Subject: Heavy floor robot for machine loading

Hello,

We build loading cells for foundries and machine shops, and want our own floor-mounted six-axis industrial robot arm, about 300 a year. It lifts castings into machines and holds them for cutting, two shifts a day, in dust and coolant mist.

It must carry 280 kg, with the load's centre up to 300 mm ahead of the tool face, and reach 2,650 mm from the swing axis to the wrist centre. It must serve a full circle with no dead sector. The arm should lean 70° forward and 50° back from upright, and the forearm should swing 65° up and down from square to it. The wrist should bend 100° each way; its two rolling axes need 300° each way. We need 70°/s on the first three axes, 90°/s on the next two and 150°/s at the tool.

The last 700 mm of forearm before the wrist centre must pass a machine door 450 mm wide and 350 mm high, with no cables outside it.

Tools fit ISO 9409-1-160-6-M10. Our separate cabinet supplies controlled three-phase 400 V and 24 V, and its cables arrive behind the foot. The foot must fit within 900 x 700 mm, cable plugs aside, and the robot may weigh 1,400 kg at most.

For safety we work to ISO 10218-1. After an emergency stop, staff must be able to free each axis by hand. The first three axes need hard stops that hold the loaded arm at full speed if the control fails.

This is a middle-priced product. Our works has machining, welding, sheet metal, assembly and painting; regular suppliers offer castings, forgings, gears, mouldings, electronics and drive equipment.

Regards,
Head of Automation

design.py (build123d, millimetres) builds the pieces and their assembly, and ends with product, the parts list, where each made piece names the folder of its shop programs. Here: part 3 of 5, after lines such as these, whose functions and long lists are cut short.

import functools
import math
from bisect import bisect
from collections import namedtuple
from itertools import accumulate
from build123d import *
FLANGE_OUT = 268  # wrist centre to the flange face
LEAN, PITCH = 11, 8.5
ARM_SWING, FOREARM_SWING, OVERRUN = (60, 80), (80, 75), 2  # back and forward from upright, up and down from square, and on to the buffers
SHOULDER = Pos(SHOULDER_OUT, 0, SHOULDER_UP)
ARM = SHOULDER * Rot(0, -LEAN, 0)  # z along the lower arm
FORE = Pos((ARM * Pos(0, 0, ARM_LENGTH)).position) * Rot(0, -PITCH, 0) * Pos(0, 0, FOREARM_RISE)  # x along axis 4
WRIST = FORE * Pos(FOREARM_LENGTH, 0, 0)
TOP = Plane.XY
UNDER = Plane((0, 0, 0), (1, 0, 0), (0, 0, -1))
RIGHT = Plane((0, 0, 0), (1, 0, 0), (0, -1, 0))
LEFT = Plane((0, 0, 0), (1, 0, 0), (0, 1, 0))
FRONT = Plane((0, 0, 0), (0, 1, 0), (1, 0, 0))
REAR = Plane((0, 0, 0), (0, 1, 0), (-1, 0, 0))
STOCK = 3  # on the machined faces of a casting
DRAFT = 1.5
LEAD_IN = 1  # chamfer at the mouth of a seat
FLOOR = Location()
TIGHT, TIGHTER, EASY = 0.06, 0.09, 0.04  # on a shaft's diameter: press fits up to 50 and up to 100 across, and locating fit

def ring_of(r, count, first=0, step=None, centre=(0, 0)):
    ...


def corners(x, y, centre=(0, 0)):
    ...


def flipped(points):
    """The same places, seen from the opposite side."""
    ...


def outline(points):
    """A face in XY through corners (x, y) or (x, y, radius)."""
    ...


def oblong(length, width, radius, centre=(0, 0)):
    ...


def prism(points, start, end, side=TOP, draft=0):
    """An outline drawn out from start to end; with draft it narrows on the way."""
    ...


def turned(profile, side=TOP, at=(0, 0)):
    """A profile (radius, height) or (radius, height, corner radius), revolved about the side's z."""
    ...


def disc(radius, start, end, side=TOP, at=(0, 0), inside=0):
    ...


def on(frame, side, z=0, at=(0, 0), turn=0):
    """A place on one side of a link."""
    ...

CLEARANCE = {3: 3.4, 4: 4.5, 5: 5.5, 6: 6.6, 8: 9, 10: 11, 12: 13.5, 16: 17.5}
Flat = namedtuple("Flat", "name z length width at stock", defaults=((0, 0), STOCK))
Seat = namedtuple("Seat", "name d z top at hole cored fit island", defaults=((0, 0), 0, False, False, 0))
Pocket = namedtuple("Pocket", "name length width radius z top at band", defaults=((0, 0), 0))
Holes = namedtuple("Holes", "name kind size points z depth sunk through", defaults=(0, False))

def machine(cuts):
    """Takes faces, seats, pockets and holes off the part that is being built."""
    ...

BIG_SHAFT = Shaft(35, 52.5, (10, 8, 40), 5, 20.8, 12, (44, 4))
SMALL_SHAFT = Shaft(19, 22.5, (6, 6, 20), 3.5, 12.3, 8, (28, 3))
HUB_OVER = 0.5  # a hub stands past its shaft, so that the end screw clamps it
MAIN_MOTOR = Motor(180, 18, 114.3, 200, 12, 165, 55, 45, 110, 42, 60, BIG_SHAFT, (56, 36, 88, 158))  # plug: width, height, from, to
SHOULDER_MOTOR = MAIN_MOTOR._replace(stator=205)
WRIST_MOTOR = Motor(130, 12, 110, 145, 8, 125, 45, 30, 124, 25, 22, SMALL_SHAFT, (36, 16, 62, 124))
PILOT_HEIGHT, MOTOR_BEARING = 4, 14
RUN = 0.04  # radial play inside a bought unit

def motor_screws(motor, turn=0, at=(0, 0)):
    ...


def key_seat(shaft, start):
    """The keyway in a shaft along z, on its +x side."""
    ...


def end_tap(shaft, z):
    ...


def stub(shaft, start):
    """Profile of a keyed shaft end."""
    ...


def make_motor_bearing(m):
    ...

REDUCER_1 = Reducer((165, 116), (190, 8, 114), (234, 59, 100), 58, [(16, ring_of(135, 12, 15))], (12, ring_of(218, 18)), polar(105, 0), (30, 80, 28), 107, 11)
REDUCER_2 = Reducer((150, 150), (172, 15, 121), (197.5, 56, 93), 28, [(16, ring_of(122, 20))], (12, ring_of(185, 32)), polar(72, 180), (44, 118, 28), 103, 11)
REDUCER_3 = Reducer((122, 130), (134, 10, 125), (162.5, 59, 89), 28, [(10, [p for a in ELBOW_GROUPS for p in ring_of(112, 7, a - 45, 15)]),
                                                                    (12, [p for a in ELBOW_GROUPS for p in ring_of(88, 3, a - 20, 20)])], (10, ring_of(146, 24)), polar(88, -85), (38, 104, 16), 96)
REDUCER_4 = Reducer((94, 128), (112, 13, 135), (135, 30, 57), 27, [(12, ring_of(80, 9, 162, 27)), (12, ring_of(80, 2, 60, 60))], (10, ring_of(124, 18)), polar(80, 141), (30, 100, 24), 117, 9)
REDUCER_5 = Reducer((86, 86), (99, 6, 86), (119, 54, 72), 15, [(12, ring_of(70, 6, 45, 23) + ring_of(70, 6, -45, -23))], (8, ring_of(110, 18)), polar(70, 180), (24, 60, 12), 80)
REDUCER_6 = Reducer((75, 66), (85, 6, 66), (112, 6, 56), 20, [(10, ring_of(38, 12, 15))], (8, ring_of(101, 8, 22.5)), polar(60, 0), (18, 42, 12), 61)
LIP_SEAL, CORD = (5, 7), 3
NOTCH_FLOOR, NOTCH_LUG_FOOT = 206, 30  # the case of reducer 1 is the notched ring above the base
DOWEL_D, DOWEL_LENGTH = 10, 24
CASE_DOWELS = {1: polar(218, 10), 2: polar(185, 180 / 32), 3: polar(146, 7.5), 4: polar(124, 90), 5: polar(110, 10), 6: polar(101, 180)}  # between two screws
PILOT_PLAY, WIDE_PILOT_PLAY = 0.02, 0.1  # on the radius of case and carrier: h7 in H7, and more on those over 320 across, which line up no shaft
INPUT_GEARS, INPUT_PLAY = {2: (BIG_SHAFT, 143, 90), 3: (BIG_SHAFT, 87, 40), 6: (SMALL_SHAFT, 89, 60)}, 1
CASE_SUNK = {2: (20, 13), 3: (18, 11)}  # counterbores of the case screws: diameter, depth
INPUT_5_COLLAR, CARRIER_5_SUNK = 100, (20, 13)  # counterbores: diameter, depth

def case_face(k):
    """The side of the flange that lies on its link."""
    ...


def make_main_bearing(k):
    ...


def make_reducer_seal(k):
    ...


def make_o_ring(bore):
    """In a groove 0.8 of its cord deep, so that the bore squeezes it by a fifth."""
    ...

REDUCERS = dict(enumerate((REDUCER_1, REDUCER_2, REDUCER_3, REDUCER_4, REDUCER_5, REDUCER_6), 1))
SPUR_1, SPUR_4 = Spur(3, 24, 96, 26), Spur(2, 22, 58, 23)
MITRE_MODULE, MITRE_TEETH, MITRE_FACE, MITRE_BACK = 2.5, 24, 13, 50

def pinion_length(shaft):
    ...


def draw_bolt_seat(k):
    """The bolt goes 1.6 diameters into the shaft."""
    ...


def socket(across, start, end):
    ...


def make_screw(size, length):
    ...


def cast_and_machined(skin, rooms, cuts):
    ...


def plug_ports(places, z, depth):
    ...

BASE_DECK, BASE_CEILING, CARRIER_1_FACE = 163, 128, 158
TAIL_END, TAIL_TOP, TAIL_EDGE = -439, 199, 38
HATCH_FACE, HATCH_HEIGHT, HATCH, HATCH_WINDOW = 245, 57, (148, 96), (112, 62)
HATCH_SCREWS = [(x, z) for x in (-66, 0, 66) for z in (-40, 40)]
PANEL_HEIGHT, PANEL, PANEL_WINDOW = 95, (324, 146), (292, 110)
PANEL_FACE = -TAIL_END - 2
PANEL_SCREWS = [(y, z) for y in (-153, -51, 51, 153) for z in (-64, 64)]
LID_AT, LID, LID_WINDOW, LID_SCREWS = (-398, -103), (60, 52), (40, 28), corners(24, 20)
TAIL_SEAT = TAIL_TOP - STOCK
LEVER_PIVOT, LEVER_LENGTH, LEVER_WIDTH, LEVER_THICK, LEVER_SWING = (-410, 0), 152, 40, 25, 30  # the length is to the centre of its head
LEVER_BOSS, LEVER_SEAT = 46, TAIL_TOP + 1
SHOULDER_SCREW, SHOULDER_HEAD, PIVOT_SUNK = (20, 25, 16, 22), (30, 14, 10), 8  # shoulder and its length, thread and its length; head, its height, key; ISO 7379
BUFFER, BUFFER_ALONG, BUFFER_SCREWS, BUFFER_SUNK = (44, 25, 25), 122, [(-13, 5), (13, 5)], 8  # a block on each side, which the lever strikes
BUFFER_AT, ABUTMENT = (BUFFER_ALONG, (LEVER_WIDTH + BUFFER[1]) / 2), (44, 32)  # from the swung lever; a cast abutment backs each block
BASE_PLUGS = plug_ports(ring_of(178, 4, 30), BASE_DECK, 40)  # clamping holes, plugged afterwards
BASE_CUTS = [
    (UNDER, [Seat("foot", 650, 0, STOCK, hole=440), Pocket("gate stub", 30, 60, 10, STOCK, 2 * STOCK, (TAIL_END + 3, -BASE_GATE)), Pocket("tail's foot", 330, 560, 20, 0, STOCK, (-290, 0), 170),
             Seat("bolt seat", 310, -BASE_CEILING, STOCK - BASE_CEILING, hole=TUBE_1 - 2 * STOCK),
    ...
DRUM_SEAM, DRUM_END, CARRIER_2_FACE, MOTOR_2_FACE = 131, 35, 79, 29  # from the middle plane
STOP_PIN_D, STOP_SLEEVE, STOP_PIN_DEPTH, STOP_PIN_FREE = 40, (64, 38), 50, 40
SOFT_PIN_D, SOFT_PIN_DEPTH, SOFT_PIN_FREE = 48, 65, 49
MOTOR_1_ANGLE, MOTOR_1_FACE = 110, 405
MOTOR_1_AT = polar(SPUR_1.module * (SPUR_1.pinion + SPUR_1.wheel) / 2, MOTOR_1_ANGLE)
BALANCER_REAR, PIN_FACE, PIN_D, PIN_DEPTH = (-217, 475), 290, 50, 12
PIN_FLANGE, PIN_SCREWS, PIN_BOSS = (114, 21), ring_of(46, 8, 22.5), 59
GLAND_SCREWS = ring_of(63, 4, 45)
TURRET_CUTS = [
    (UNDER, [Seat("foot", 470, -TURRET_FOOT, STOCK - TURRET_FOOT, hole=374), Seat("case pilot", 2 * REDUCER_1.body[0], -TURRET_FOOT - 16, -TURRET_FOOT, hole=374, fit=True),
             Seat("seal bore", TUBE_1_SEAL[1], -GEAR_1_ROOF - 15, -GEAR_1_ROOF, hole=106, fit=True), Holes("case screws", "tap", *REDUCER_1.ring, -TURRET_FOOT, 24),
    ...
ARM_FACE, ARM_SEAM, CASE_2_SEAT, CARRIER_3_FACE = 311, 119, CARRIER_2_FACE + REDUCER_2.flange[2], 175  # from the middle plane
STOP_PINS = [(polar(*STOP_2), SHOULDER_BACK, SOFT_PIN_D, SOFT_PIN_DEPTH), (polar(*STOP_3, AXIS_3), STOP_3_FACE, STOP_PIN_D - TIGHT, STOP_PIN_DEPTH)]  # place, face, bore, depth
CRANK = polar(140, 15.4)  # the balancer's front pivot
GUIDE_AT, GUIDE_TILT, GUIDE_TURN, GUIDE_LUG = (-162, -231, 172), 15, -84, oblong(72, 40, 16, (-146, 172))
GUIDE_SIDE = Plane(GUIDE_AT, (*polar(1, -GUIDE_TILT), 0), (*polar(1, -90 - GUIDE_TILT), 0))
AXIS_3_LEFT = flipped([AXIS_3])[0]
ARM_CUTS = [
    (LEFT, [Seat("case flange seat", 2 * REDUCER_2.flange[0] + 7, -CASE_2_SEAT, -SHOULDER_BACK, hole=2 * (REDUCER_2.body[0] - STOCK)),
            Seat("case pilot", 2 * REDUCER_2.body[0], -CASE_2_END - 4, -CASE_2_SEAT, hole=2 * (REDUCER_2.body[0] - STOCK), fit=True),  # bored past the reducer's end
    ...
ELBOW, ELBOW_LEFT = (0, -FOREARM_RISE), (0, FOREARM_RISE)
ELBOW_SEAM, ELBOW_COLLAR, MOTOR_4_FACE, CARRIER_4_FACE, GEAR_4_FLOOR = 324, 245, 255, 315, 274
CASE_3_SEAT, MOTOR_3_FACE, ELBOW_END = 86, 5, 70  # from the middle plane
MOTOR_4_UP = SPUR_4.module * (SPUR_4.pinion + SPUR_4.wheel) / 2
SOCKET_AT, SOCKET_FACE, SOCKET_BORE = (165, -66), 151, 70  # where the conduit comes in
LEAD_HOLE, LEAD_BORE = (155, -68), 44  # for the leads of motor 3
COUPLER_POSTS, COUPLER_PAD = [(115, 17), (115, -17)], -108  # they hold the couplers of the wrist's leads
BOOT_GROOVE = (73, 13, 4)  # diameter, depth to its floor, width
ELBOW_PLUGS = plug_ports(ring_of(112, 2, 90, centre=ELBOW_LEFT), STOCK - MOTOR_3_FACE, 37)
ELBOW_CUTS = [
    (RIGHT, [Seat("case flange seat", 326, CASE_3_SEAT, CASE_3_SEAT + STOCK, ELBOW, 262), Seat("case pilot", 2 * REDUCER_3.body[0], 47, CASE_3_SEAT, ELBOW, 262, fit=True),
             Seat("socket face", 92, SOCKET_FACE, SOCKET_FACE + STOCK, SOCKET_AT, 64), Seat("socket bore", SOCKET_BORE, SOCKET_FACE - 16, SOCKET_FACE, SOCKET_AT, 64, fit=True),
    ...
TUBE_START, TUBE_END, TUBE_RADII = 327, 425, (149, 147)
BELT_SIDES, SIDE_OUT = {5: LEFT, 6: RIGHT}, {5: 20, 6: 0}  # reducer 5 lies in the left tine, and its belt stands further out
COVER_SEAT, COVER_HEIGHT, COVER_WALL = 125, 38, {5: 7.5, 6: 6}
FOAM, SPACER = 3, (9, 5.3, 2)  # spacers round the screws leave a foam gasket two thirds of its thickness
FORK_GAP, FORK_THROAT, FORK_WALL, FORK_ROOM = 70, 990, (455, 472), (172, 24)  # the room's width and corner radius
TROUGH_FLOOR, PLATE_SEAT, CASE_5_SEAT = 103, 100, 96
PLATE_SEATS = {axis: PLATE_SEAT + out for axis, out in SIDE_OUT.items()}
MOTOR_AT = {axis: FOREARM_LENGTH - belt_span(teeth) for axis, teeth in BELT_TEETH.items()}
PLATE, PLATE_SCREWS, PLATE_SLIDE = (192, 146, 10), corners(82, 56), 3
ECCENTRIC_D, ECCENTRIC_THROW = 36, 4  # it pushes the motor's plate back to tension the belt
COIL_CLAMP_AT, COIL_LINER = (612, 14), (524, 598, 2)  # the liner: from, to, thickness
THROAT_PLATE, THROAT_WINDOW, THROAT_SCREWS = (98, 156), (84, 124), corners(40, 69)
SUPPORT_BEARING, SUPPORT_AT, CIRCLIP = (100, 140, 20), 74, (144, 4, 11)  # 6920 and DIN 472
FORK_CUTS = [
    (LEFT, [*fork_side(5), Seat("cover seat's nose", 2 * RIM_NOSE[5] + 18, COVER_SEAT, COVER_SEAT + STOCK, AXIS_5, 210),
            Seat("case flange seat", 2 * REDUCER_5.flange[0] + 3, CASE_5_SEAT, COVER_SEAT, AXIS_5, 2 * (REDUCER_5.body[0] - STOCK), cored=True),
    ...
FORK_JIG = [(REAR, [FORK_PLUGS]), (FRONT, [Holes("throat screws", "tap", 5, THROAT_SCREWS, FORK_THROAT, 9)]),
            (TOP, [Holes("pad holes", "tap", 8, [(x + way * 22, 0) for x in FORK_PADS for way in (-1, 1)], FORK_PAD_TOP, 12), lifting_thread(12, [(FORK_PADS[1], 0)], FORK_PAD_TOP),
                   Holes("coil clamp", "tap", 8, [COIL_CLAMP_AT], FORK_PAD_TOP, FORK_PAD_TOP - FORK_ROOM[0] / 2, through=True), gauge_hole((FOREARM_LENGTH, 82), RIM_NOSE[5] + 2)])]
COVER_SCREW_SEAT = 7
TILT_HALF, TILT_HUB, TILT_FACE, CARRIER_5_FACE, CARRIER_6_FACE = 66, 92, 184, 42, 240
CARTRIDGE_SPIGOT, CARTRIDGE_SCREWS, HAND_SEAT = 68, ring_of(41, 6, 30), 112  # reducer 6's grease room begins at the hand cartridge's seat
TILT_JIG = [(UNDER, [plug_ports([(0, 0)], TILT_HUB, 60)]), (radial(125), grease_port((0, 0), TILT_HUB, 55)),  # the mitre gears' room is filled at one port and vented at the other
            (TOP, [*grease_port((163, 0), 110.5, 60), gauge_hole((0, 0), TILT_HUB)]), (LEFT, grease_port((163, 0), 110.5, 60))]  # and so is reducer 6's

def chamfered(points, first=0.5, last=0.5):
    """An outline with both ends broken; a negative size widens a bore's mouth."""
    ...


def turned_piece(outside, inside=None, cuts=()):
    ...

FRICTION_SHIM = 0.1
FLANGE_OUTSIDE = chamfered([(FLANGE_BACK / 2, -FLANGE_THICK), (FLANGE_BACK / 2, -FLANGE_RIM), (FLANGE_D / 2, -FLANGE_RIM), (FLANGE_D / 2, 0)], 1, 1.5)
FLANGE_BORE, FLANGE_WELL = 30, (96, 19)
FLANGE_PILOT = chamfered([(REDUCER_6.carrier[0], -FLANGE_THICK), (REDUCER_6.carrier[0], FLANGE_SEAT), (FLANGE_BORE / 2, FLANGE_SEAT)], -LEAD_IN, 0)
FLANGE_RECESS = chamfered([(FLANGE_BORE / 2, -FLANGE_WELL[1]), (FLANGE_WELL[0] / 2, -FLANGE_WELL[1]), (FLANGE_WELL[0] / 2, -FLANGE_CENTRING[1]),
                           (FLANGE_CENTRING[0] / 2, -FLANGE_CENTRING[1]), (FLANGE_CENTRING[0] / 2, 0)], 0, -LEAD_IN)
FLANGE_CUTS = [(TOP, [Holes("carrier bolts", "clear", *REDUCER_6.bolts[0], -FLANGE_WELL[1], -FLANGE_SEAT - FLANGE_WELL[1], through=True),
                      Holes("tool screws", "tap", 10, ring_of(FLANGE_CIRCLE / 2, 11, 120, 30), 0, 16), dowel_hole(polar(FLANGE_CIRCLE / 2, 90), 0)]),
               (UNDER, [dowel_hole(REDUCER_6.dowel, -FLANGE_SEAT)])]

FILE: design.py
def make_tool_flange():
    return turned_piece(FLANGE_OUTSIDE, FLANGE_PILOT + FLANGE_RECESS, FLANGE_CUTS)


def make_friction_shim():
    """It lies on the carrier of reducer 6, under the tool flange."""
    r, inside = REDUCER_6.carrier[0] - LEAD_IN, FLANGE_BORE / 2
    return turned_piece([(r, 0), (r, FRICTION_SHIM)], [(inside, 0), (inside, FRICTION_SHIM)],
                        [(TOP, [Holes("carrier bolts", "clear", *REDUCER_6.bolts[0], FRICTION_SHIM, FRICTION_SHIM, through=True),
                                Holes("dowel", "drill", DOWEL_D + 1, [REDUCER_6.dowel], FRICTION_SHIM, FRICTION_SHIM, through=True)])])


# A cartridge carries a mitre gear's shaft in two bearings 6005, with a shaft seal behind each that stands in grease and an O-ring on its spigot
BEARING_6005, DRIVE_PLANE = (25, 47, 12), PLATE_SEAT + WRIST_MOTOR.collar
CARTRIDGE_BEARINGS = (MITRE_BACK, DRIVE_PLANE - BEARING_6005[2])
SHAFT_COLLAR = (MITRE_BACK + BEARING_6005[2], CARTRIDGE_BEARINGS[1])
CARTRIDGE_D, CARTRIDGE_BORE = SUPPORT_BEARING[0] + 0.01, BEARING_6005[1] - 0.005  # k5 and K6
CARTRIDGE_SHOULDERS = (SHAFT_COLLAR[0], SHAFT_COLLAR[1] - 0.2)  # the gear's thrust lies on the first, and the far bearing floats
SHAFT_SEAL, SHAFT_WAY = (30, 42, 7), 37
SEAL_FLOORS = (CARTRIDGE_SHOULDERS[0] + 10, CARTRIDGE_SHOULDERS[1] - 10)
Cartridge = namedtuple("Cartridge", "seat d sunk seals")  # where its flange begins, the flange's diameter, the counterbores' depth, and how many shaft seals it has
CROSS_CARTRIDGE, HAND_CARTRIDGE = Cartridge(TILT_HALF, CARTRIDGE_D, 36, 1), Cartridge(HAND_SEAT, 98, 0, 2)
SHAFT_MIDDLE = (MITRE_BACK + DRIVE_PLANE) / 2
JOURNAL = BEARING_6005[0] + 0.006  # k5
SHAFT_HALF = [(SHAFT_SEAL[0] / 2, SHAFT_COLLAR[1] - 2.5), (SHAFT_SEAL[0] / 2 - 0.8, SHAFT_COLLAR[1]), (JOURNAL / 2, SHAFT_COLLAR[1]), (JOURNAL / 2, DRIVE_PLANE - 1), (BEARING_6005[0] / 2 - 0.5, DRIVE_PLANE - 0.5),
              *stub(SMALL_SHAFT._replace(length=SMALL_SHAFT.length + 0.5), DRIVE_PLANE - 0.5)[:-1]]
SHAFT_OUTSIDE = [(r, 2 * SHAFT_MIDDLE - z) for r, z in SHAFT_HALF[::-1]] + SHAFT_HALF
SHAFT_ENDS = (MITRE_BACK - SMALL_SHAFT.length, DRIVE_PLANE)  # where the keyed ends begin


def cartridge_outside(c):
    spigot = (CARTRIDGE_SPIGOT - EASY) / 2
    return chamfered([(spigot, MITRE_BACK), (spigot, c.seat), (c.d / 2, c.seat), (c.d / 2, DRIVE_PLANE)], LEAD_IN, LEAD_IN)


def cartridge_inside(c):
    seat, seal, way, (near, far) = CARTRIDGE_BORE / 2, SHAFT_SEAL[1] / 2, SHAFT_WAY / 2, CARTRIDGE_SHOULDERS
    inner = [(seal + 0.5, near), (seal, near + 1), (seal, SEAL_FLOORS[0]), (way, SEAL_FLOORS[0])]
    outer = [(way, SEAL_FLOORS[1]), (seal, SEAL_FLOORS[1]), (seal, far - 1), (seal + 0.5, far)] if c.seals == 2 else [(way, far - 1), (way + 1, far)]
    return chamfered([(seat, MITRE_BACK), (seat, near), *inner, *outer, (seat, far), (seat, DRIVE_PLANE)], -0.5, -0.5)


def cartridge_groove(c):
    """The O-ring's: floor, from, to."""
    return CARTRIDGE_SPIGOT / 2 - 0.8 * CORD, c.seat - 8, c.seat - 4


def cartridge_cuts(c):
    return [(TOP, [Holes("screws", "clear", 6, CARTRIDGE_SCREWS, DRIVE_PLANE, DRIVE_PLANE - c.seat, c.sunk, True)])]


def make_cartridge(c):
    floor, start, end = cartridge_groove(c)
    with BuildPart() as body:
        add(turned_piece(cartridge_outside(c), cartridge_inside(c), cartridge_cuts(c)))
        add(disc(CARTRIDGE_SPIGOT / 2 + 0.5, start, end, inside=floor), mode=Mode.SUBTRACT)
    return body.part


def make_bevel_shaft():
    with BuildPart() as shaft:
        add(turned_piece(SHAFT_OUTSIDE, cuts=[(TOP, [end_tap(SMALL_SHAFT, SHAFT_OUTSIDE[-1][1])]), (UNDER, [end_tap(SMALL_SHAFT, -SHAFT_OUTSIDE[0][1])])]))
        add([key_seat(SMALL_SHAFT, start) for start in SHAFT_ENDS], mode=Mode.SUBTRACT)
    return shaft.part


# The gear cap shuts reducer 5's grease room, under the heads of its case screws
GEAR_CAP_BRIM, GEAR_CAP_LID, INPUT_5_SEAL = (REDUCER_5.flange[2], REDUCER_5.flange[2] + 5), (REDUCER_5.carrier[1] + 1, INPUT_5_COLLAR - 2), (2 * REDUCER_5.bore, 47, 7)
GEAR_CAP_CROWN, INPUT_5_SEAL_AT = REDUCER_5.body[0] + 4, GEAR_CAP_LID[1] - INPUT_5_SEAL[2]
GEAR_CAP_OUTSIDE = chamfered([(REDUCER_5.flange[0], GEAR_CAP_BRIM[0]), (REDUCER_5.flange[0], GEAR_CAP_BRIM[1]), (GEAR_CAP_CROWN, GEAR_CAP_BRIM[1]), (GEAR_CAP_CROWN, GEAR_CAP_LID[1])])

GEAR_CAP_INSIDE = chamfered([(REDUCER_5.body[0], GEAR_CAP_BRIM[0]), (REDUCER_5.body[0], GEAR_CAP_LID[0]), (20, GEAR_CAP_LID[0]), (20, INPUT_5_SEAL_AT),
                             (INPUT_5_SEAL[1] / 2, INPUT_5_SEAL_AT), (INPUT_5_SEAL[1] / 2, GEAR_CAP_LID[1])], -LEAD_IN, -0.5)
GEAR_CAP_CUTS = [(TOP, [Holes("case screws", "clear", *REDUCER_5.ring, GEAR_CAP_BRIM[1], GEAR_CAP_BRIM[1] - GEAR_CAP_BRIM[0], through=True),
                        plug_ports(ring_of(82, 2, 90), GEAR_CAP_LID[1], GEAR_CAP_LID[1] - GEAR_CAP_LID[0])])]


def make_gear_cap():
    return turned_piece(GEAR_CAP_OUTSIDE, GEAR_CAP_INSIDE, GEAR_CAP_CUTS)


@functools.cache
def make_bearing_ring(size, outer, corner=0):
    bore, outside, width = size
    step = (outside - bore) * 0.16
    if outer:
        return disc(outside / 2, 0, width, inside=bore / 2 + step + 0.2)
    return turned_piece([(bore / 2 + step, 0), (bore / 2 + step, width)], chamfered([(bore / 2, 0), (bore / 2, width)], -corner, -corner))


# ---------------------------------------------------------------- balancer: x runs from its rear pivot to its front one, z out to the robot's right
BALANCER_PLANE = 362  # from the middle plane
FRONT_PIVOT = on(ARM, RIGHT, BALANCER_PLANE, CRANK).position
REAR_PIVOT = on(FLOOR, RIGHT, BALANCER_PLANE, BALANCER_REAR).position
BALANCER = Plane(REAR_PIVOT, (FRONT_PIVOT - REAR_PIVOT).normalized(), RIGHT.z_dir).location
BALANCER_SPAN = (FRONT_PIVOT - REAR_PIVOT).length
EYE_RADIUS, EYE_HALF, EYE_NECK, EYE_REACH, EYE_STUD = 68, 47, 92, 90, (24, 26)
EYE_BEARING, EYE_SHOULDER, PIN_WASHER = (PIN_D, 80, 40), 72, (16, 56, 5)
EYE_BORE = EYE_BEARING[1] - 0.055  # P7
EYE_CUTS = [(TOP, [Flat("outer face", EYE_HALF, 140, 140), Seat("bearing bore", EYE_BORE, -EYE_BEARING[2] / 2, EYE_HALF, hole=EYE_SHOULDER - 2 * STOCK, fit=True),
                   Pocket("notch to prise the cap off", 18, 12, 4, EYE_HALF - 2, EYE_HALF, (-EYE_RADIUS, 0))]),
            (UNDER, [Flat("inner face", EYE_HALF, 140, 140), Seat("collar's way", EYE_SHOULDER, EYE_BEARING[2] / 2 - 1, EYE_HALF, hole=EYE_SHOULDER - 2 * STOCK)]),
            (FRONT, [Flat("neck", EYE_REACH, EYE_NECK + 2, EYE_NECK + 2, stock=STOCK + 1), Holes("stud", "tap", EYE_STUD[0], [(0, 0)], EYE_REACH, EYE_STUD[1] + 4)])]
PIN_COLLAR = BALANCER_PLANE - EYE_BEARING[2] / 2 - PIN_FACE
PIN_END = PIN_COLLAR + EYE_BEARING[2] - HUB_OVER
PIN_SHANK, PIN_JOURNAL, PIN_NECK = PIN_D - EASY, PIN_D - 0.02, 66  # the spigot only locates, and the bearing slides on, g6
PIN_OUTSIDE = chamfered([(PIN_SHANK / 2, -PIN_DEPTH), (PIN_SHANK / 2, 0), (PIN_FLANGE[0] / 2, 0), (PIN_FLANGE[0] / 2, PIN_FLANGE[1]), (PIN_NECK / 2, PIN_FLANGE[1], 3),
                         (PIN_NECK / 2, PIN_COLLAR - 4), (29, PIN_COLLAR), (PIN_JOURNAL / 2, PIN_COLLAR, 1), (PIN_JOURNAL / 2, PIN_END)], 1, 1)
PIN_BOLTS = Holes("flange screws", "clear", 10, PIN_SCREWS, PIN_FLANGE[1], PIN_FLANGE[1], 11, True)
PIN_TAP = Holes("end screw", "tap", PIN_WASHER[0], [(0, 0)], PIN_END, 29)
CAP_THICK, CAP_SPIGOT, CAP_RECESS = 4, 10, (32, 6)
CAP_GROOVE = (EYE_BORE / 2 - 0.8 * CORD, -7, -3)  # floor, from, to: an O-ring seals the cap and holds it
CAP_OUTSIDE = chamfered([(EYE_BORE / 2 - PILOT_PLAY, -CAP_SPIGOT), (EYE_BORE / 2 - PILOT_PLAY, 0), (EYE_RADIUS - 1, 0), (EYE_RADIUS - 1, CAP_THICK)], 1, 1)
STRUT_D, STRUT_START, STRUT_GROOVE, STRUT_END = 95, 291, 493, BALANCER_SPAN - EYE_REACH
ROD_D, PISTON, CHAMBER, NOSE = 60, (75, 327, 357), (321, 476), (70, 12)
ROD_BORE = (46, 240)  # diameter and depth: it is part of the gas room
BELLOWS_FOLDS, BELLOWS_ROOT, BELLOWS_WALL, BELLOWS_CUFF = 14, 82, 1.5, 22


def eye_skin():
    high, slope = EYE_HALF + STOCK, math.tan(math.radians(DRAFT))
    with BuildPart() as skin:
        add(turned([(0, -high), (EYE_RADIUS - high * slope, -high), (EYE_RADIUS, 0), (EYE_RADIUS - high * slope, high), (0, high)]))
        add(turned([(0, 0), (EYE_NECK / 2, 0), (EYE_NECK / 2, EYE_REACH + STOCK - 1.5), (0, EYE_REACH + STOCK + 1)], FRONT))
    return skin.part


def eye_rooms():
    return [disc(EYE_SHOULDER / 2 - STOCK, -EYE_HALF - 8, EYE_HALF + 8)]


def make_balancer_eye():
    return cast_and_machined(eye_skin(), eye_rooms(), EYE_CUTS)


def make_balancer_pin():
    return turned_piece(PIN_OUTSIDE, cuts=[(TOP, [PIN_TAP, PIN_BOLTS])])


def make_balancer_cap():
    with BuildPart() as cap:
        add(turned_piece(CAP_OUTSIDE, cuts=[(UNDER, [Seat("screw head's room", CAP_RECESS[0], CAP_SPIGOT - CAP_RECESS[1], CAP_SPIGOT)])]))
        add(disc(EYE_RADIUS, *CAP_GROOVE[1:], inside=CAP_GROOVE[0]), mode=Mode.SUBTRACT)
    return cap.part


def make_strut_cylinder():
    r, (stud, length) = STRUT_D / 2, EYE_STUD
    return turned([(ROD_D / 2 + RUN, STRUT_START - NOSE[1]), (NOSE[0] / 2, STRUT_START - NOSE[1]), (NOSE[0] / 2, STRUT_START), (r, STRUT_START),
                   (r, STRUT_GROOVE - 2), (r - 3, STRUT_GROOVE - 2), (r - 3, STRUT_GROOVE + 2), (r, STRUT_GROOVE + 2), (r, STRUT_END - 2), (r - 2, STRUT_END),
                   (stud / 2, STRUT_END), (stud / 2, STRUT_END + length), (0, STRUT_END + length),
                   (0, CHAMBER[1]), (PISTON[0] / 2 + RUN, CHAMBER[1]), (PISTON[0] / 2 + RUN, CHAMBER[0]), (ROD_D / 2 + RUN, CHAMBER[0])], FRONT)


def make_strut_rod():
    (stud, length), (d, start, end), (bore, depth) = EYE_STUD, PISTON, ROD_BORE
    return turned([(0, EYE_REACH - length), (stud / 2, EYE_REACH - length), (stud / 2, EYE_REACH), (ROD_D / 2, EYE_REACH), (ROD_D / 2, start), (d / 2, start), (d / 2, end),
                   (bore / 2, end), (bore / 2, end - depth), (0, end - depth)], FRONT)


def make_bellows():
    """Its cuffs sit on the rod and on the cylinder's nose."""
    start, end = EYE_REACH + BELLOWS_CUFF, STRUT_START - 6
    folds = [((STRUT_D - 1, BELLOWS_ROOT)[k % 2] / 2, start + (end - start) * k / (2 * BELLOWS_FOLDS)) for k in range(2 * BELLOWS_FOLDS + 1)]
    return turned([(ROD_D / 2, EYE_REACH), (BELLOWS_ROOT / 2, EYE_REACH), (BELLOWS_ROOT / 2, EYE_REACH + 4), (folds[0][0], EYE_REACH + 4), *folds, (folds[0][0], STRUT_START), (NOSE[0] / 2, STRUT_START), (NOSE[0] / 2, end),
                   *((r - 2 * BELLOWS_WALL, z) for r, z in folds[::-1]), (ROD_D / 2, start)], FRONT)


# ---------------------------------------------------------------- plates: outline, openings (outline, or centre and diameter), and holes that are tapped or reamed after cutting
Plate = namedtuple("Plate", "thick outline windows holes cuts", defaults=((),))
SHEET, PANEL_THICK, STANDOFF, STANDOFF_HOLE, STANDOFF_THREAD = 3, 5, 10, 4.2, 7
RUBBER, SQUEEZED = 1, 0.85  # flat gaskets, free and fitted
BOARD, BOARD_CORNER, BOARD_HOLES, BOARD_PITCH = (100, 52, 1.6), 3, corners(45, 21), 12
Connector = namedtuple("Connector", "at length cut_out pitch")  # heavy-duty bulkhead housings, sizes 24 B and 10 B
POWER_CONNECTOR, WRIST_CONNECTOR, SIGNAL_CONNECTOR = CONNECTORS = Connector((60, 27), 140, 112, 130), Connector((0, -27), 93, 65, 83), Connector((98, -27), 93, 65, 83)
CONNECTOR_WIDTH, CONNECTOR_CUT_OUT, CONNECTOR_ROWS, CONNECTOR_FOOT = 45, 35, 32, 5
CONNECTOR_SCREWS = [p for c in CONNECTORS for p in corners(c.pitch / 2, CONNECTOR_ROWS / 2, c.at)]
BUTTONS = [(-66 - 31 * k, z) for z in (-20, 20) for k in range(3)]  # each frees one brake while it is held
BUTTON_BARREL, BUTTON_GUARD, BUTTON_CAP, BUTTON_NUT, BUTTON_DEPTH = (19, 16), (25, 10), (14.5, 3, 2.5), (22, 3), 37  # diameter and height; the cap's travel
BATTERY, BATTERY_SCREWS, BATTERY_THREAD = (36, 22, 56), [(-10, 0), (10, 0)], 9


def for_screws(places, size):
    return [(p, CLEARANCE[size]) for p in places]


HATCH_PLATE = Plate(SHEET, oblong(*HATCH, 6), [], for_screws(HATCH_SCREWS, 5), [Holes("standoffs", "drill", STANDOFF_HOLE, BOARD_HOLES, SHEET, SHEET, through=True)])
CONNECTOR_PLATE = Plate(PANEL_THICK, oblong(*PANEL, 8), [oblong(c.cut_out, CONNECTOR_CUT_OUT, 3, c.at) for c in CONNECTORS],
                        for_screws(PANEL_SCREWS, 5) + [(at, BUTTON_BARREL[0] + 0.3) for at in BUTTONS],
                        [Holes("connector screws", "tap", 4, CONNECTOR_SCREWS, PANEL_THICK, PANEL_THICK, through=True)])
BATTERY_LID = Plate(SHEET, oblong(*LID, 6), [], for_screws(LID_SCREWS, 4) + for_screws(BATTERY_SCREWS, 3))
THROAT_COVER = Plate(SHEET, oblong(*THROAT_PLATE, 8), [], for_screws(THROAT_SCREWS, 5))
HATCH_GASKET = Plate(RUBBER, HATCH_PLATE.outline, [oblong(*HATCH_WINDOW, 8)], HATCH_PLATE.holes)
PANEL_GASKET = Plate(RUBBER, CONNECTOR_PLATE.outline, [oblong(*PANEL_WINDOW, 14)], CONNECTOR_PLATE.holes)
LID_GASKET = Plate(RUBBER, BATTERY_LID.outline, [oblong(*LID_WINDOW, 6)], for_screws(LID_SCREWS, 4))
THROAT_GASKET = Plate(FOAM, THROAT_COVER.outline, [oblong(*THROAT_WINDOW, 12)], [(p, SPACER[0]) for p in THROAT_SCREWS])
MOTOR_PLATE = Plate(PLATE[2], oblong(*PLATE[:2], 12), [oblong(CLEARANCE[8] + 2 * PLATE_SLIDE, CLEARANCE[8], 4.4, p) for p in PLATE_SCREWS], [((0, 0), WRIST_MOTOR.pilot - 4)],
                    [Seat("motor pilot", WRIST_MOTOR.pilot, -0.5, PLATE[2], hole=WRIST_MOTOR.pilot - 4, fit=True),
                     Holes("motor screws", "tap", WRIST_MOTOR.screw, motor_screws(WRIST_MOTOR), PLATE[2], PLATE[2], through=True)])  # it slides on its slots


def plate_face(plate):
    with BuildSketch(mode=Mode.PRIVATE) as blank:
        add(outline(plate.outline))
        for window in plate.windows:
            add(outline(window), mode=Mode.SUBTRACT)
        for at, d in plate.holes:
            with Locations(at):
                Circle(d / 2, mode=Mode.SUBTRACT)
    return blank.face()


def cut_plate(plate):
    with BuildPart() as piece:
        extrude(plate_face(plate), amount=plate.thick)
        machine([(TOP, plate.cuts)])
    return piece.part


def make_hatch_plate():
    return cut_plate(HATCH_PLATE)


def make_connector_plate():
    return cut_plate(CONNECTOR_PLATE)


def make_battery_lid():
    return cut_plate(BATTERY_LID)


def make_throat_cover():
    return cut_plate(THROAT_COVER)


def make_hatch_gasket():
    return cut_plate(HATCH_GASKET)


def make_panel_gasket():
    return cut_plate(PANEL_GASKET)


def make_lid_gasket():
    return cut_plate(LID_GASKET)


def make_throat_gasket():
    return cut_plate(THROAT_GASKET)


def make_motor_plate():
    return cut_plate(MOTOR_PLATE)


def eccentric_face():
    """It turns about its screw, by a 3/8 inch square drive."""
    with BuildSketch(mode=Mode.PRIVATE) as blank:
        with Locations((0, ECCENTRIC_THROW)):
            Circle(ECCENTRIC_D / 2)
        Circle(CLEARANCE[8] / 2, mode=Mode.SUBTRACT)
        with Locations((0, ECCENTRIC_THROW + 9)):
            RectangleRounded(9.8, 9.8, 0.8, mode=Mode.SUBTRACT)
    return blank.face()


def make_eccentric():
    with BuildPart() as eccentric:
        extrude(eccentric_face(), amount=PLATE[2])
    return eccentric.part


def make_brake_board():
    return cut_plate(Plate(BOARD[2], oblong(*BOARD[:2], BOARD_CORNER), [], [(p, 3.2) for p in BOARD_HOLES]))


def make_standoff():
    """Blind, so that it leaves the hatch shut."""
    r, floor = (STANDOFF_HOLE + TIGHTER) / 2, STANDOFF - STANDOFF_THREAD
    return turned([(0, 0), (r, 0), (r, STANDOFF), (1.5, STANDOFF), (1.5, floor), (0, floor)])


EARTH_TAG = (12, 1, 22)  # ring, thickness, reach of the barrel


def make_earth_tag():
    """The barrel points to -x."""
    ring, thick, reach = EARTH_TAG
    with BuildPart() as tag:
        add([disc(ring / 2, 0, thick), prism(corners(reach / 2, 3, (-reach / 2, 0)), 0, thick), disc(3.5, -reach, 10 - reach, FRONT, (0, 3.6))])
        add(disc(CLEARANCE[6] / 2, -1, 2), mode=Mode.SUBTRACT)
    return tag.part


def make_connector(c):
    with BuildPart() as housing:
        add(prism(oblong(c.length, CONNECTOR_WIDTH, 4), 0, CONNECTOR_FOOT))
        add(prism(oblong(c.cut_out + 4, CONNECTOR_WIDTH - 2, 5), CONNECTOR_FOOT, 29))
        add(prism(oblong(c.cut_out - 2, CONNECTOR_CUT_OUT - 2, 3), -16, 0))
        add(prism(oblong(c.cut_out - 2, CONNECTOR_CUT_OUT, 3), 14, 30), mode=Mode.SUBTRACT)
        with Locations((0, 0, 14)), GridLocations(9, 9, int(c.cut_out / 9) - 1, 3):
            Cylinder(1.25, 11, align=(Align.CENTER, Align.CENTER, Align.MIN))
        machine([(TOP, [Holes("screws", "clear", 4, corners(c.pitch / 2, CONNECTOR_ROWS / 2), CONNECTOR_FOOT, CONNECTOR_FOOT, through=True)])])
    return housing.part


def make_button_body():
    """z = 0 is the panel's face; a collar guards the cap."""
    (d, length), (guard, height), (cap, _, travel) = BUTTON_BARREL, BUTTON_GUARD, BUTTON_CAP
    return turned([(0, -BUTTON_DEPTH), (d / 2 - 1, -BUTTON_DEPTH), (d / 2 - 1, -length), (d / 2, -length), (d / 2, 0), (guard / 2, 0), (guard / 2, height, 1), (guard / 2 - 2, height),
                   (guard / 2 - 3, 3), (cap / 2 + RUN, 3), (cap / 2 + RUN, -travel), (0, -travel)])


def make_button_cap():
    return turned([(0, 0), (BUTTON_CAP[0] / 2, 0), (BUTTON_CAP[0] / 2, BUTTON_CAP[1] + 1, 0.5), (0, BUTTON_CAP[1] + 1)])


def make_button_nut():
    with BuildPart() as nut:
        with BuildSketch():
            RegularPolygon(BUTTON_NUT[0] / 2, 6, major_radius=False)
            Circle(BUTTON_BARREL[0] / 2, mode=Mode.SUBTRACT)
        extrude(amount=BUTTON_NUT[1])
    return nut.part


def make_battery():
    with BuildPart() as pack:
        add(prism(oblong(*BATTERY[:2], 5), -BATTERY[2], 0))
        with Locations(*BATTERY_SCREWS):
            Hole(1.5, BATTERY_THREAD)
    return pack.part


# ---------------------------------------------------------------- trailing stop of axis 1: the outer edge of the turret's lug swings it against a buffer, and stops at 182 degrees
LEVER_CUTS = [(TOP, [Seat("head's room", SHOULDER_HEAD[0] + 1, SHOULDER_SCREW[1] - PIVOT_SUNK - 0.3, LEVER_THICK),
                     Holes("pivot", "ream", SHOULDER_SCREW[0], [(0, 0)], LEVER_THICK, LEVER_THICK, through=True)])]


def lever_face():
    with BuildSketch(mode=Mode.PRIVATE) as blank:
        Circle(LEVER_BOSS / 2)
        Rectangle(LEVER_LENGTH, LEVER_WIDTH, align=(Align.MIN, Align.CENTER))
        with Locations((LEVER_LENGTH, 0)):
            Circle(LEVER_WIDTH / 2)
        fillet([v for v in blank.vertices() if abs(v.Y) > 1 and v.X < LEVER_BOSS], 8)
    return blank.face()


def make_stop_lever():
    with BuildPart() as lever:
        extrude(lever_face(), amount=LEVER_THICK)
        machine(LEVER_CUTS)
    return lever.part


def make_shoulder_screw():
    (d, length, thread, tip), (head, height, key) = SHOULDER_SCREW, SHOULDER_HEAD
    r, top = (d - EASY) / 2, length + height
    with BuildPart() as screw:
        add(turned([(0, -tip), (thread / 2, -tip), (thread / 2, 0), (r, 0), (r, length), (head / 2, length), (head / 2, top - 1), (head / 2 - 1, top), (0, top)]))
        add(socket(key, top - 6, top), mode=Mode.SUBTRACT)
    return screw.part


def make_buffer():
    with BuildPart() as block:
        add(prism(oblong(*BUFFER[:2], 2), 0, BUFFER[2]))
        machine([(TOP, [Holes("screws", "clear", 5, BUFFER_SCREWS, BUFFER[2], BUFFER[2], BUFFER_SUNK, True)])])
    return block.part


SOFT_PIN_OUTSIDE = chamfered([((SOFT_PIN_D + TIGHT) / 2, -SOFT_PIN_DEPTH), ((SOFT_PIN_D + TIGHT) / 2, SOFT_PIN_FREE), (STOP_PIN_D / 2, SOFT_PIN_FREE),
                              (STOP_PIN_D / 2, SOFT_PIN_FREE + STOP_SLEEVE[1])], 1.5, 1.5)  # z = 0 is the face of the arm's ear


def make_soft_stop_pin():
    return turned_piece(SOFT_PIN_OUTSIDE)


STOP_PIN_OUTSIDE = chamfered([(STOP_PIN_D / 2, -STOP_PIN_DEPTH), (STOP_PIN_D / 2, STOP_PIN_FREE + STOP_SLEEVE[1])], 1.5, 1.5)  # z = 0 is the face of the arm's boss


def make_stop_pin():
    """The pin of axis 3 is soft too: in a crash it bends before a lug does, and is then replaced."""
    return turned_piece(STOP_PIN_OUTSIDE)


def make_stop_sleeve():
    """It is stretched over its pin."""
    return disc(STOP_SLEEVE[0] / 2, 0, STOP_SLEEVE[1], inside=STOP_PIN_D / 2 - 0.3)


# ---------------------------------------------------------------- conduit fittings
CONDUIT, BAND_WIDTH, BAND_THICK, STUD = 60, 16, 3, (8, 9)
COUPLER, COUPLER_Z = (26, 100), -22  # diameter and length of a mated pair, and its height in the elbow
CONDUIT_CLAMP, MOUTH_CLAMP, HARNESS_CLAMP, COUPLER_CLAMP, COIL_CLAMP = (CONDUIT, 80), (CONDUIT, 34), (60, 44), (COUPLER[0], COUPLER_Z - COUPLER_PAD), (24, 19)  # bore and its height
FITTING_BEND, FITTING_FLANGE, FITTING_MOUTH = 37, 4, 54
FITTING_AXIS = FITTING_FLANGE + FITTING_BEND
GLAND_D, GLAND_THICK, GLAND_SPIGOT = 144, 6, (103, 10)
GLAND_WAYS = {"conduit": ((0, -16), CONDUIT), "power 1": ((-9, 24), 17), "signal 1": ((-27, 14), 7), "power 2": ((11, 25), 20), "signal 2": ((29, 13), 7)}
SLEEVE_ENDS = (92, 138)  # from the middle plane


def make_clamp(bore, height):
    """The conduit or harness passes along y."""
    foot = height - bore / 2 - 1
    with BuildPart() as clamp:
        add(turned([(0, -STUD[1]), (STUD[0] / 2, -STUD[1]), (STUD[0] / 2, 0), (10, 0), (10, max(foot - 9, 2)), (7, foot), (0, foot)]))
        add(disc(bore / 2 + BAND_THICK, -BAND_WIDTH / 2, BAND_WIDTH / 2, RIGHT, (0, height), bore / 2))
    return clamp.part


def make_gland():
    """Shuts the cable tube of axis 1, and grips what leaves it."""
    with BuildPart() as gland:
        add([disc(GLAND_D / 2, 0, GLAND_THICK), disc(GLAND_SPIGOT[0] / 2, -GLAND_SPIGOT[1], 0)])
        add([disc(d / 2, -GLAND_SPIGOT[1], GLAND_THICK, TOP, at) for at, d in [*GLAND_WAYS.values(), *for_screws(GLAND_SCREWS, 6)]], mode=Mode.SUBTRACT)
    return gland.part


def make_lead_sleeve():
    r, (start, end) = LEAD_BORE / 2 + 0.5, SLEEVE_ENDS
    return turned([(15, start - 4), (r - 1, start - 4), (r + 1, start), (r, start), (r, end), (r + 3, end), (r + 3, end + 2), (15, end + 2)])


def make_coupler():
    """Socket and plug, with the locking ring between them."""
    r, half = COUPLER[0] / 2, COUPLER[1] / 2
    side = [(r, 10), (r - 1.5, 10), (r - 1.5, 12), (r, 12), (r, half - 12), (r - 3, half - 10), (r - 3, half), (0, half)]
    return turned(flipped(side[::-1]) + side, FRONT)


def make_conduit_elbow():
    outside, inside = SOCKET_BORE / 2, CONDUIT / 2
    bead, low, high = BOOT_GROOVE[0] / 2 - 0.2, 0.2 - BOOT_GROOVE[1], BOOT_GROOVE[2] - BOOT_GROOVE[1] - 0.2
    with BuildPart() as elbow:
        with BuildSketch(TOP.offset(FITTING_FLANGE)):
            Circle(outside)
            Circle(inside, mode=Mode.SUBTRACT)
        revolve(axis=Axis((FITTING_BEND, 0, FITTING_FLANGE), (0, 1, 0)), revolution_arc=90)
        add(turned([(inside, -15), (outside - 1, -15), (outside, low), (bead, high - 1), (bead, high), (outside + 0.5, high), (outside + 0.5, 0), (outside + 1.5, 0),
                    (outside + 1.5, FITTING_FLANGE - 2), (outside, FITTING_FLANGE), (inside, FITTING_FLANGE)]))
        add(disc(outside, FITTING_BEND, FITTING_MOUTH, FRONT, (0, FITTING_AXIS), inside))
    return elbow.part


def make_conduit_band():
    return disc(SOCKET_BORE / 2 + BAND_THICK, FITTING_BEND, FITTING_BEND + BAND_WIDTH - 3, FRONT, (0, FITTING_AXIS), SOCKET_BORE / 2)


# ---------------------------------------------------------------- where things sit
def spots(frame, side, z, points):
    return [on(frame, side, z, p) for p in points]


def seats(frame, cuts, name, lift=0):
    """The mouths of the holes of that name, or the floors of their counterbores."""
    return [on(frame, side, f.z - f.sunk + lift, p) for side, features in cuts for f in features if isinstance(f, Holes) and f.name == name for p in f.points]


def up(place, z, turn=0):
    return place * Pos(0, 0, z) * Rot(0, 0, turn)


def over(place, z=0):
    """Turned over about x, at that height."""
    return on(place, UNDER, -z)


def dowel_at(frame, z, at, head_up):
    """A dowel in the joint face z. Its lands bear along the bolt circle, and it is relieved toward the pilot."""
    place = on(frame, TOP, z, at, math.degrees(math.atan2(at[1], at[0])))
    return place if head_up else over(place)


# Reducers: the carrier's place, and the case's.
CARRIERS = {1: on(FLOOR, TOP, CARRIER_1_FACE), 2: on(SHOULDER, RIGHT, CARRIER_2_FACE), 3: on(ARM, LEFT, -CARRIER_3_FACE, AXIS_3_LEFT),
            4: on(FORE, FRONT, CARRIER_4_FACE), 5: on(WRIST, LEFT, CARRIER_5_FACE), 6: on(WRIST, REAR, -CARRIER_6_FACE)}
CASES = {**CARRIERS, 2: on(ARM, RIGHT, CARRIER_2_FACE), 3: on(FORE, LEFT, -CARRIER_3_FACE, ELBOW_LEFT)}
HALF_TOOTH = 180 / MITRE_TEETH
INPUTS = {1: up(CARRIERS[1], 0, MOTOR_1_ANGLE + 180 / SPUR_1.wheel), 4: up(CARRIERS[4], 0, 90 + 180 / SPUR_4.wheel), 5: CARRIERS[5]}

# Motors: the rotor's place, and the turn of the stator that brings its plug clear.
MOTORS = {1: MAIN_MOTOR, 2: SHOULDER_MOTOR, 3: MAIN_MOTOR, 4: WRIST_MOTOR, 5: WRIST_MOTOR, 6: WRIST_MOTOR}
ROTORS = {1: on(FLOOR, UNDER, -MOTOR_1_FACE, flipped([MOTOR_1_AT])[0], 180 - MOTOR_1_ANGLE), 2: on(SHOULDER, RIGHT, MOTOR_2_FACE), 3: on(FORE, RIGHT, MOTOR_3_FACE, ELBOW),
          4: on(FORE, FRONT, MOTOR_4_FACE, (0, MOTOR_4_UP), -90), **{k: on(FORE, side, PLATE_SEATS[k], (MOTOR_AT[k], 0)) for k, side in BELT_SIDES.items()}}
STATORS = {k: up(ROTORS[k], 0, turn) for k, turn in {1: -90, 2: 90, 3: 90, 4: 90, 5: -90, 6: -90}.items()}
HUBS = {k: up(ROTORS[k], MOTORS[k].collar) for k in MOTORS}
MOTOR_KINDS = {"Main motor": (1, 3), "Shoulder motor": (2,), "Wrist motor": (4, 5, 6)}

# The wrist: the cross shaft lies on axis 5, the hand shaft on axis 6.
CARTRIDGES, CARTRIDGE_COPIES = [on(WRIST, RIGHT), on(WRIST, FRONT)], ["Bevel cartridge-1", "Hand cartridge-1"]
BEVEL_SHAFTS = [CARTRIDGES[0], up(CARTRIDGES[1], 0, HALF_TOOTH)]
WRIST_PULLEYS = [on(WRIST, side, DRIVE_PLANE + SIDE_OUT[k]) for k, side in BELT_SIDES.items()]
SMALL_HUBS = {"rotor 4": HUBS[4], "rotor 5": HUBS[5], "rotor 6": HUBS[6], "input 5": WRIST_PULLEYS[0], "cross shaft": WRIST_PULLEYS[1]}
SMALL_ENDS = [*SMALL_HUBS.items(), *zip(("cross shaft", "hand shaft"), (over(place, MITRE_BACK) for place in BEVEL_SHAFTS))]  # hubs that an end screw holds
SMALL_KEYS = [*SMALL_ENDS, ("hand shaft", up(BEVEL_SHAFTS[1], DRIVE_PLANE))]
INPUTS.update({2: HUBS[2], 3: HUBS[3], 6: SMALL_KEYS[-1][1]})
SHAFT_SEALS = [*(over(place, SEAL_FLOORS[0]) for place in CARTRIDGES), up(CARTRIDGES[1], SEAL_FLOORS[1])]  # each has its lip toward the grease
CARTRIDGE_SEALS = {1: (1,), 2: (2, 3)}
CARTRIDGE_RINGS = [up(place, sum(cartridge_groove(c)[1:]) / 2) for place, c in zip(CARTRIDGES, (CROSS_CARTRIDGE, HAND_CARTRIDGE))]
FLANGE = on(WRIST, FRONT, FLANGE_OUT)
COVERS, COVER_COPIES = {k: on(FORE, side, COVER_SEAT) for k, side in BELT_SIDES.items()}, {5: ("Gear cover-1", "Gear gasket-1"), 6: ("Side cover-1", "Cover gasket-1")}
ECCENTRICS, SUPPORT = seats(FORE, FORK_CUTS, "eccentric screws"), on(WRIST, RIGHT, SUPPORT_AT)

PINS = [on(FLOOR, RIGHT, PIN_FACE, BALANCER_REAR), on(ARM, RIGHT, PIN_FACE, CRANK)]
EYES = [BALANCER, BALANCER * Pos(BALANCER_SPAN, 0, 0) * Rot(0, 0, 180)]
HATCH_SEAT, PANEL_SEAT = on(FLOOR, RIGHT, HATCH_FACE, (0, HATCH_HEIGHT)), on(FLOOR, REAR, PANEL_FACE, (0, -PANEL_HEIGHT))
LID_SEAT, THROAT_SEAT = on(FLOOR, TOP, TAIL_SEAT, LID_AT), on(FORE, FRONT, FORK_THROAT)
HATCH_PLACE, PANEL_PLACE, LID_PLACE = (up(seat, SQUEEZED) for seat in (HATCH_SEAT, PANEL_SEAT, LID_SEAT))
BOARD_PLACE, LEVER_PLACE = over(HATCH_PLACE, SHEET - STANDOFF), on(FLOOR, TOP, LEVER_SEAT, LEVER_PIVOT)
BUFFERS = [on(on(FLOOR, TOP, TAIL_TOP, LEVER_PIVOT, way * LEVER_SWING), TOP, 0, (BUFFER_AT[0], way * BUFFER_AT[1]), 90 - 90 * way) for way in (-1, 1)]
STOPS, BUTTON_PLACES = [on(ARM, LEFT, -face, *flipped([at])) for at, face, *_ in STOP_PINS], spots(PANEL_PLACE, TOP, PANEL_THICK, BUTTONS)
SPACERS = seats(FORE, FORK_CUTS, "cover screws") + seats(FORE, FORK_JIG, "throat screws")
(EARTH,), (HARNESS_PLACE,) = (seats(FLOOR, BASE_CUTS, name) for name in ("earth screw", "harness clamp"))
FITTING, CLAMPS, POSTS = on(FORE, RIGHT, SOCKET_FACE, SOCKET_AT), seats(ARM, ARM_CUTS, "conduit clamp"), seats(FORE, ELBOW_CUTS, "coupler clamps")
GUIDE = on(ARM, GUIDE_SIDE, turn=GUIDE_TURN)
COUPLER_X, COIL_PLACE = COUPLER_POSTS[0][0] - COUPLER[1] / 4, on(FORE, UNDER, -FORK_ROOM[0] / 2, *flipped([COIL_CLAMP_AT]))
COUPLERS = spots(FORE, TOP, COUPLER_Z, [(COUPLER_X, y) for _, y in COUPLER_POSTS])
DOWELS = [*(dowel_at(CARRIERS[k], 0, r.dowel, k != 6) for k, r in REDUCERS.items()), *(dowel_at(CASES[k], case_face(k), at, k == 5) for k, at in CASE_DOWELS.items()),
          dowel_at(on(FORE, FRONT), TUBE_END, CASE_DOWELS[4], False)]

PLUGS = [(link, piece, place) for link, piece, frame, cuts in (
    ("base", "Base", FLOOR, BASE_CUTS + [(TOP, [BASE_PLUGS])]), ("turret", "Turret", FLOOR, TURRET_CUTS), ("lower arm", "Lower arm", ARM, ARM_CUTS),
    ("elbow", "Elbow housing", FORE, ELBOW_CUTS + [(LEFT, [ELBOW_PLUGS])]), ("forearm", "Wrist fork", FORE, FORK_JIG), ("forearm", "Gear cap", CASES[5], GEAR_CAP_CUTS),
    ("wrist", "Tilt housing", WRIST, TILT_JIG)) for place in seats(frame, cuts, "plugs")]
PLATE_WASHER = (16, 1.6)  # ISO 7089 M8


def case_screws(k, z):
    return spots(CASES[k], UNDER, -z, flipped(REDUCERS[k].ring[1]))


def flange_screws(k):
    return spots(STATORS[k], UNDER, MOTORS[k].flange, motor_screws(MOTORS[k]))


def end_screw(hub, shaft):
    return up(hub, pinion_length(shaft) + shaft.washer[1])


ELBOW_BOLTS = seats(ARM, ARM_CUTS, "carrier bolts")
OUTER_BOLTS = len(REDUCER_3.bolts[0][1])
Screws = namedtuple("Screws", "link size length places")  # ISO 4762, class 12.9; from M6 up they are set with threadlocker, which also seals them
SCREWS = {
    "Carrier 1 screw": Screws("base", 16, 55, spots(FLOOR, UNDER, -BASE_CEILING, flipped(REDUCER_1.bolts[0][1]))),
    "Case 1 screw": Screws("turret", 12, 90, case_screws(1, NOTCH_LUG_FOOT)),
    "Carrier 2 screw": Screws("turret", 16, 60, seats(FLOOR, TURRET_CUTS, "carrier bolts")),
    "Case 2 screw": Screws("lower arm", 12, 45, case_screws(2, REDUCER_2.flange[1] + CASE_SUNK[2][1])),
    "Carrier 3 outer screw": Screws("lower arm", 10, 50, ELBOW_BOLTS[:OUTER_BOLTS]),
    "Carrier 3 inner screw": Screws("lower arm", 12, 50, ELBOW_BOLTS[OUTER_BOLTS:]),
    "Case 3 screw": Screws("elbow", 10, 40, case_screws(3, REDUCER_3.flange[1] + CASE_SUNK[3][1])),
    "Carrier 4 screw": Screws("elbow", 12, 80, seats(FORE, ELBOW_CUTS, "carrier bolts")),
    "Carrier 4 upper screw": Screws("elbow", 12, 60, seats(FORE, ELBOW_CUTS, "bolts under the motor")),
    "Case 4 screw": Screws("forearm", 10, 100, case_screws(4, REDUCER_4.flange[1])),
    "Case 5 screw": Screws("forearm", 8, 45, seats(CASES[5], GEAR_CAP_CUTS, "case screws")),
    "Carrier 5 screw": Screws("wrist", 12, 90, spots(CARRIERS[5], TOP, REDUCER_5.carrier[1] - CARRIER_5_SUNK[1], REDUCER_5.bolts[0][1])),
    "Case 6 screw": Screws("wrist", 8, 65, case_screws(6, REDUCER_6.flange[1])),
    "Flange screw": Screws("flange", 10, 25, seats(FLANGE, FLANGE_CUTS, "carrier bolts")),
    "Motor 1 screw": Screws("turret", 12, 35, flange_screws(1)),
    "Motor 2 screw": Screws("turret", 12, 35, flange_screws(2)),
    "Motor 3 screw": Screws("elbow", 12, 35, flange_screws(3)),
    "Motor 4 screw": Screws("elbow", 8, 20, flange_screws(4)),
    "Motor 5 screw": Screws("forearm", 8, 20, flange_screws(5)),
    "Motor 6 screw": Screws("forearm", 8, 20, flange_screws(6)),
    "Plate screw": Screws("forearm", 8, 25, seats(FORE, FORK_CUTS, "plate screws", PLATE[2] + PLATE_WASHER[1])),
    "Eccentric screw": Screws("forearm", 8, 25, [up(place, PLATE[2]) for place in ECCENTRICS]),
    "Cartridge screw": Screws("wrist", 6, 30, seats(CARTRIDGES[0], cartridge_cuts(CROSS_CARTRIDGE), "screws")),
    "Hand cartridge screw": Screws("wrist", 6, 20, seats(CARTRIDGES[1], cartridge_cuts(HAND_CARTRIDGE), "screws")),
    "Cover screw": Screws("forearm", 5, 16, seats(FORE, FORK_CUTS, "cover screws", SPACER[2] + COVER_SCREW_SEAT)),
    "Throat screw": Screws("forearm", 5, 12, seats(FORE, FORK_JIG, "throat screws", SPACER[2] + SHEET)),
    "Hatch screw": Screws("base", 5, 12, seats(FLOOR, BASE_CUTS, "hatch screws", SQUEEZED + SHEET)),
    "Panel screw": Screws("base", 5, 12, seats(FLOOR, BASE_CUTS, "panel screws", SQUEEZED + PANEL_THICK)),
    "Connector screw": Screws("base", 4, 10, spots(PANEL_PLACE, TOP, PANEL_THICK + CONNECTOR_FOOT, CONNECTOR_SCREWS)),
    "Lid screw": Screws("base", 4, 10, seats(FLOOR, BASE_CUTS, "lid screws", SQUEEZED + SHEET)),
    "Battery screw": Screws("base", 3, 10, spots(LID_PLACE, TOP, SHEET, BATTERY_SCREWS)),
    "Board screw": Screws("base", 3, 6, spots(BOARD_PLACE, TOP, BOARD[2], BOARD_HOLES)),
    "Buffer screw": Screws("base", 5, 25, seats(FLOOR, BASE_CUTS, "buffer screws", BUFFER[2] - BUFFER_SUNK)),
    "Earth screw": Screws("base", 6, 10, [up(EARTH, EARTH_TAG[1])]),
    "Gland screw": Screws("turret", 6, 16, seats(FLOOR, TURRET_CUTS, "gland screws", GLAND_THICK)),
    "Pinion screw": Screws("rotor 1", 12, 25, [end_screw(HUBS[1], BIG_SHAFT)]),
    "Hub screw": Screws(None, 8, 16, [end_screw(place, SMALL_SHAFT) for _, place in SMALL_ENDS]),
    **{f"Input {k} screw": Screws(body, shaft.screw, bolt, [up(INPUTS[k], draw_bolt_seat(k))]) for body, (k, (shaft, _, bolt)) in zip(("rotor 2", "rotor 3", "hand shaft"), INPUT_GEARS.items())},
    "Rear pin screw": Screws("turret", 10, 30, seats(PINS[0], [(TOP, [PIN_BOLTS])], PIN_BOLTS.name)),
    "Front pin screw": Screws("lower arm", 10, 30, seats(PINS[1], [(TOP, [PIN_BOLTS])], PIN_BOLTS.name)),
    "Pin screw": Screws(None, 16, 30, [up(place, PIN_END + HUB_OVER + PIN_WASHER[2]) for place in PINS]),
}


def screws(name):
    return [place * make_screw(*SCREWS[name][1:3]) for place in SCREWS[name].places]


def main_bearings(k):
    return [up(CASES[k], z) * make_main_bearing(k) for z in REDUCERS[k].bearings[:2]]


def reducer_seal(k):
    return up(CASES[k], REDUCERS[k].body[1] + 1) * make_reducer_seal(k)


def o_ring(k):
    return up(CASES[k], REDUCERS[k].sealed) * make_o_ring(2 * REDUCERS[k].body[0])


def motors(kind, make, places=STATORS):
    return [places[k] * make(MOTORS[k]) for k in MOTOR_KINDS[kind]]


def motor_bearings(kind):
    return [up(STATORS[k], z) * make_motor_bearing(MOTORS[k]) for k in MOTOR_KINDS[kind] for z in (-4 - MOTOR_BEARING, -MOTORS[k].stator)]


def alike(shape, places):
    return [place * shape for place in places]


# ---------------------------------------------------------------- ratings
MOTOR_DATA = {  # as sold, and grams of stator, rotor, bearing, brake, encoder and plug
    "Main motor": ("AC servo motor 400 V 5.5 kW, 35 N m, 88 at peak, 4000 rpm at most, with 24 V brake of 72 N m, shaft seal and absolute encoder", (14500, 7500, 200, 4200, 700, 300)),
    "Shoulder motor": ("AC servo motor 400 V 7.5 kW, 48 N m, 119 at peak, 4000 rpm at most, with 24 V brake of 72 N m, shaft seal and absolute encoder", (19500, 9800, 200, 4400, 700, 300)),
    "Wrist motor": ("AC servo motor 400 V 3 kW, 14.3 N m, 43 at peak, 4500 rpm at most, with 24 V brake of 20 N m, shaft seal and absolute encoder", (6500, 3000, 110, 1800, 450, 100))}
REDUCER_GRAMS = {1: (44000, 47000, 9500, 3500), 2: (31000, 62000, 2100, 3200), 3: (13000, 38500, 1500, 900),  # case, carrier, input, main bearing
                 4: (14000, 16200, 2100, 1400), 5: (5650, 13300, 550, 470), 6: (10000, 7800, 550, 420)}
# N m that the main bearings bear, and twice that in an emergency stop. Units 1, 2 and 4 have taper rollers, back to back:
#   1: 308 x 352 x 28, 255 kN dynamic and 690 static each, load centres 204 apart.
#   2: 278 x 322 x 28, 240 kN dynamic and 630 static each, load centres 214 apart. The gas spring (59 kN, 188 outboard) and the weight ask 11000, and 21700 with axis 1 at its peak.
#   4: 170 x 206 x 24, 140 kN dynamic and 320 static each, load centres 178 apart. The rated load, 300 off the flange, asks 4900, and 9400 with axis 3 at its peak.
TILTING, TAPER_ROLLERS = {1: 32000, 2: 25000, 3: 11000, 4: 11000, 5: 4000, 6: 3400}, (1, 2, 4)
# N m rated and peak, and degrees a second. None is more than motor x ratio x 0.8 gives. The gas spring takes up to 7300 N m off axis 2.
DRIVES = {1: (5000, 12000, 100), 2: (10300, 17000, 81), 3: (7500, 13000, 81), 4: (1800, 4500, 110), 5: (1800, 4500, 110), 6: (950, 2400, 179)}
RANGES = {1: (-180, 180), 2: (LEAN - ARM_SWING[0], LEAN + ARM_SWING[1]), 3: (PITCH - LEAN - FOREARM_SWING[0], PITCH - LEAN + FOREARM_SWING[1]), 4: (-360, 360), 5: (-120, 120), 6: (-360, 360)}
PAYLOAD = 280
LINKS = ("base", "turret", "lower arm", "elbow", "forearm", "wrist", "flange")
CARRIER_LINK = dict(zip(REDUCERS, ("base", "turret", "lower arm", "elbow", "wrist", "flange")))
CASE_LINK = dict(zip(REDUCERS, ("turret", "lower arm", "elbow", "forearm", "forearm", "wrist")))
MOTOR_LINK = dict(zip(MOTORS, ("turret", "turret", "elbow", "elbow", "forearm", "forearm")))
INPUT_BODY = dict(zip(REDUCERS, ("centre gear 1", "rotor 2", "rotor 3", "centre gear 4", "input 5", "hand shaft")))
AXES = {1: on(FLOOR, TOP), 2: on(SHOULDER, LEFT), 3: on(FORE, LEFT, 0, ELBOW_LEFT), 4: on(FORE, FRONT), 5: on(WRIST, LEFT), 6: on(WRIST, FRONT)}
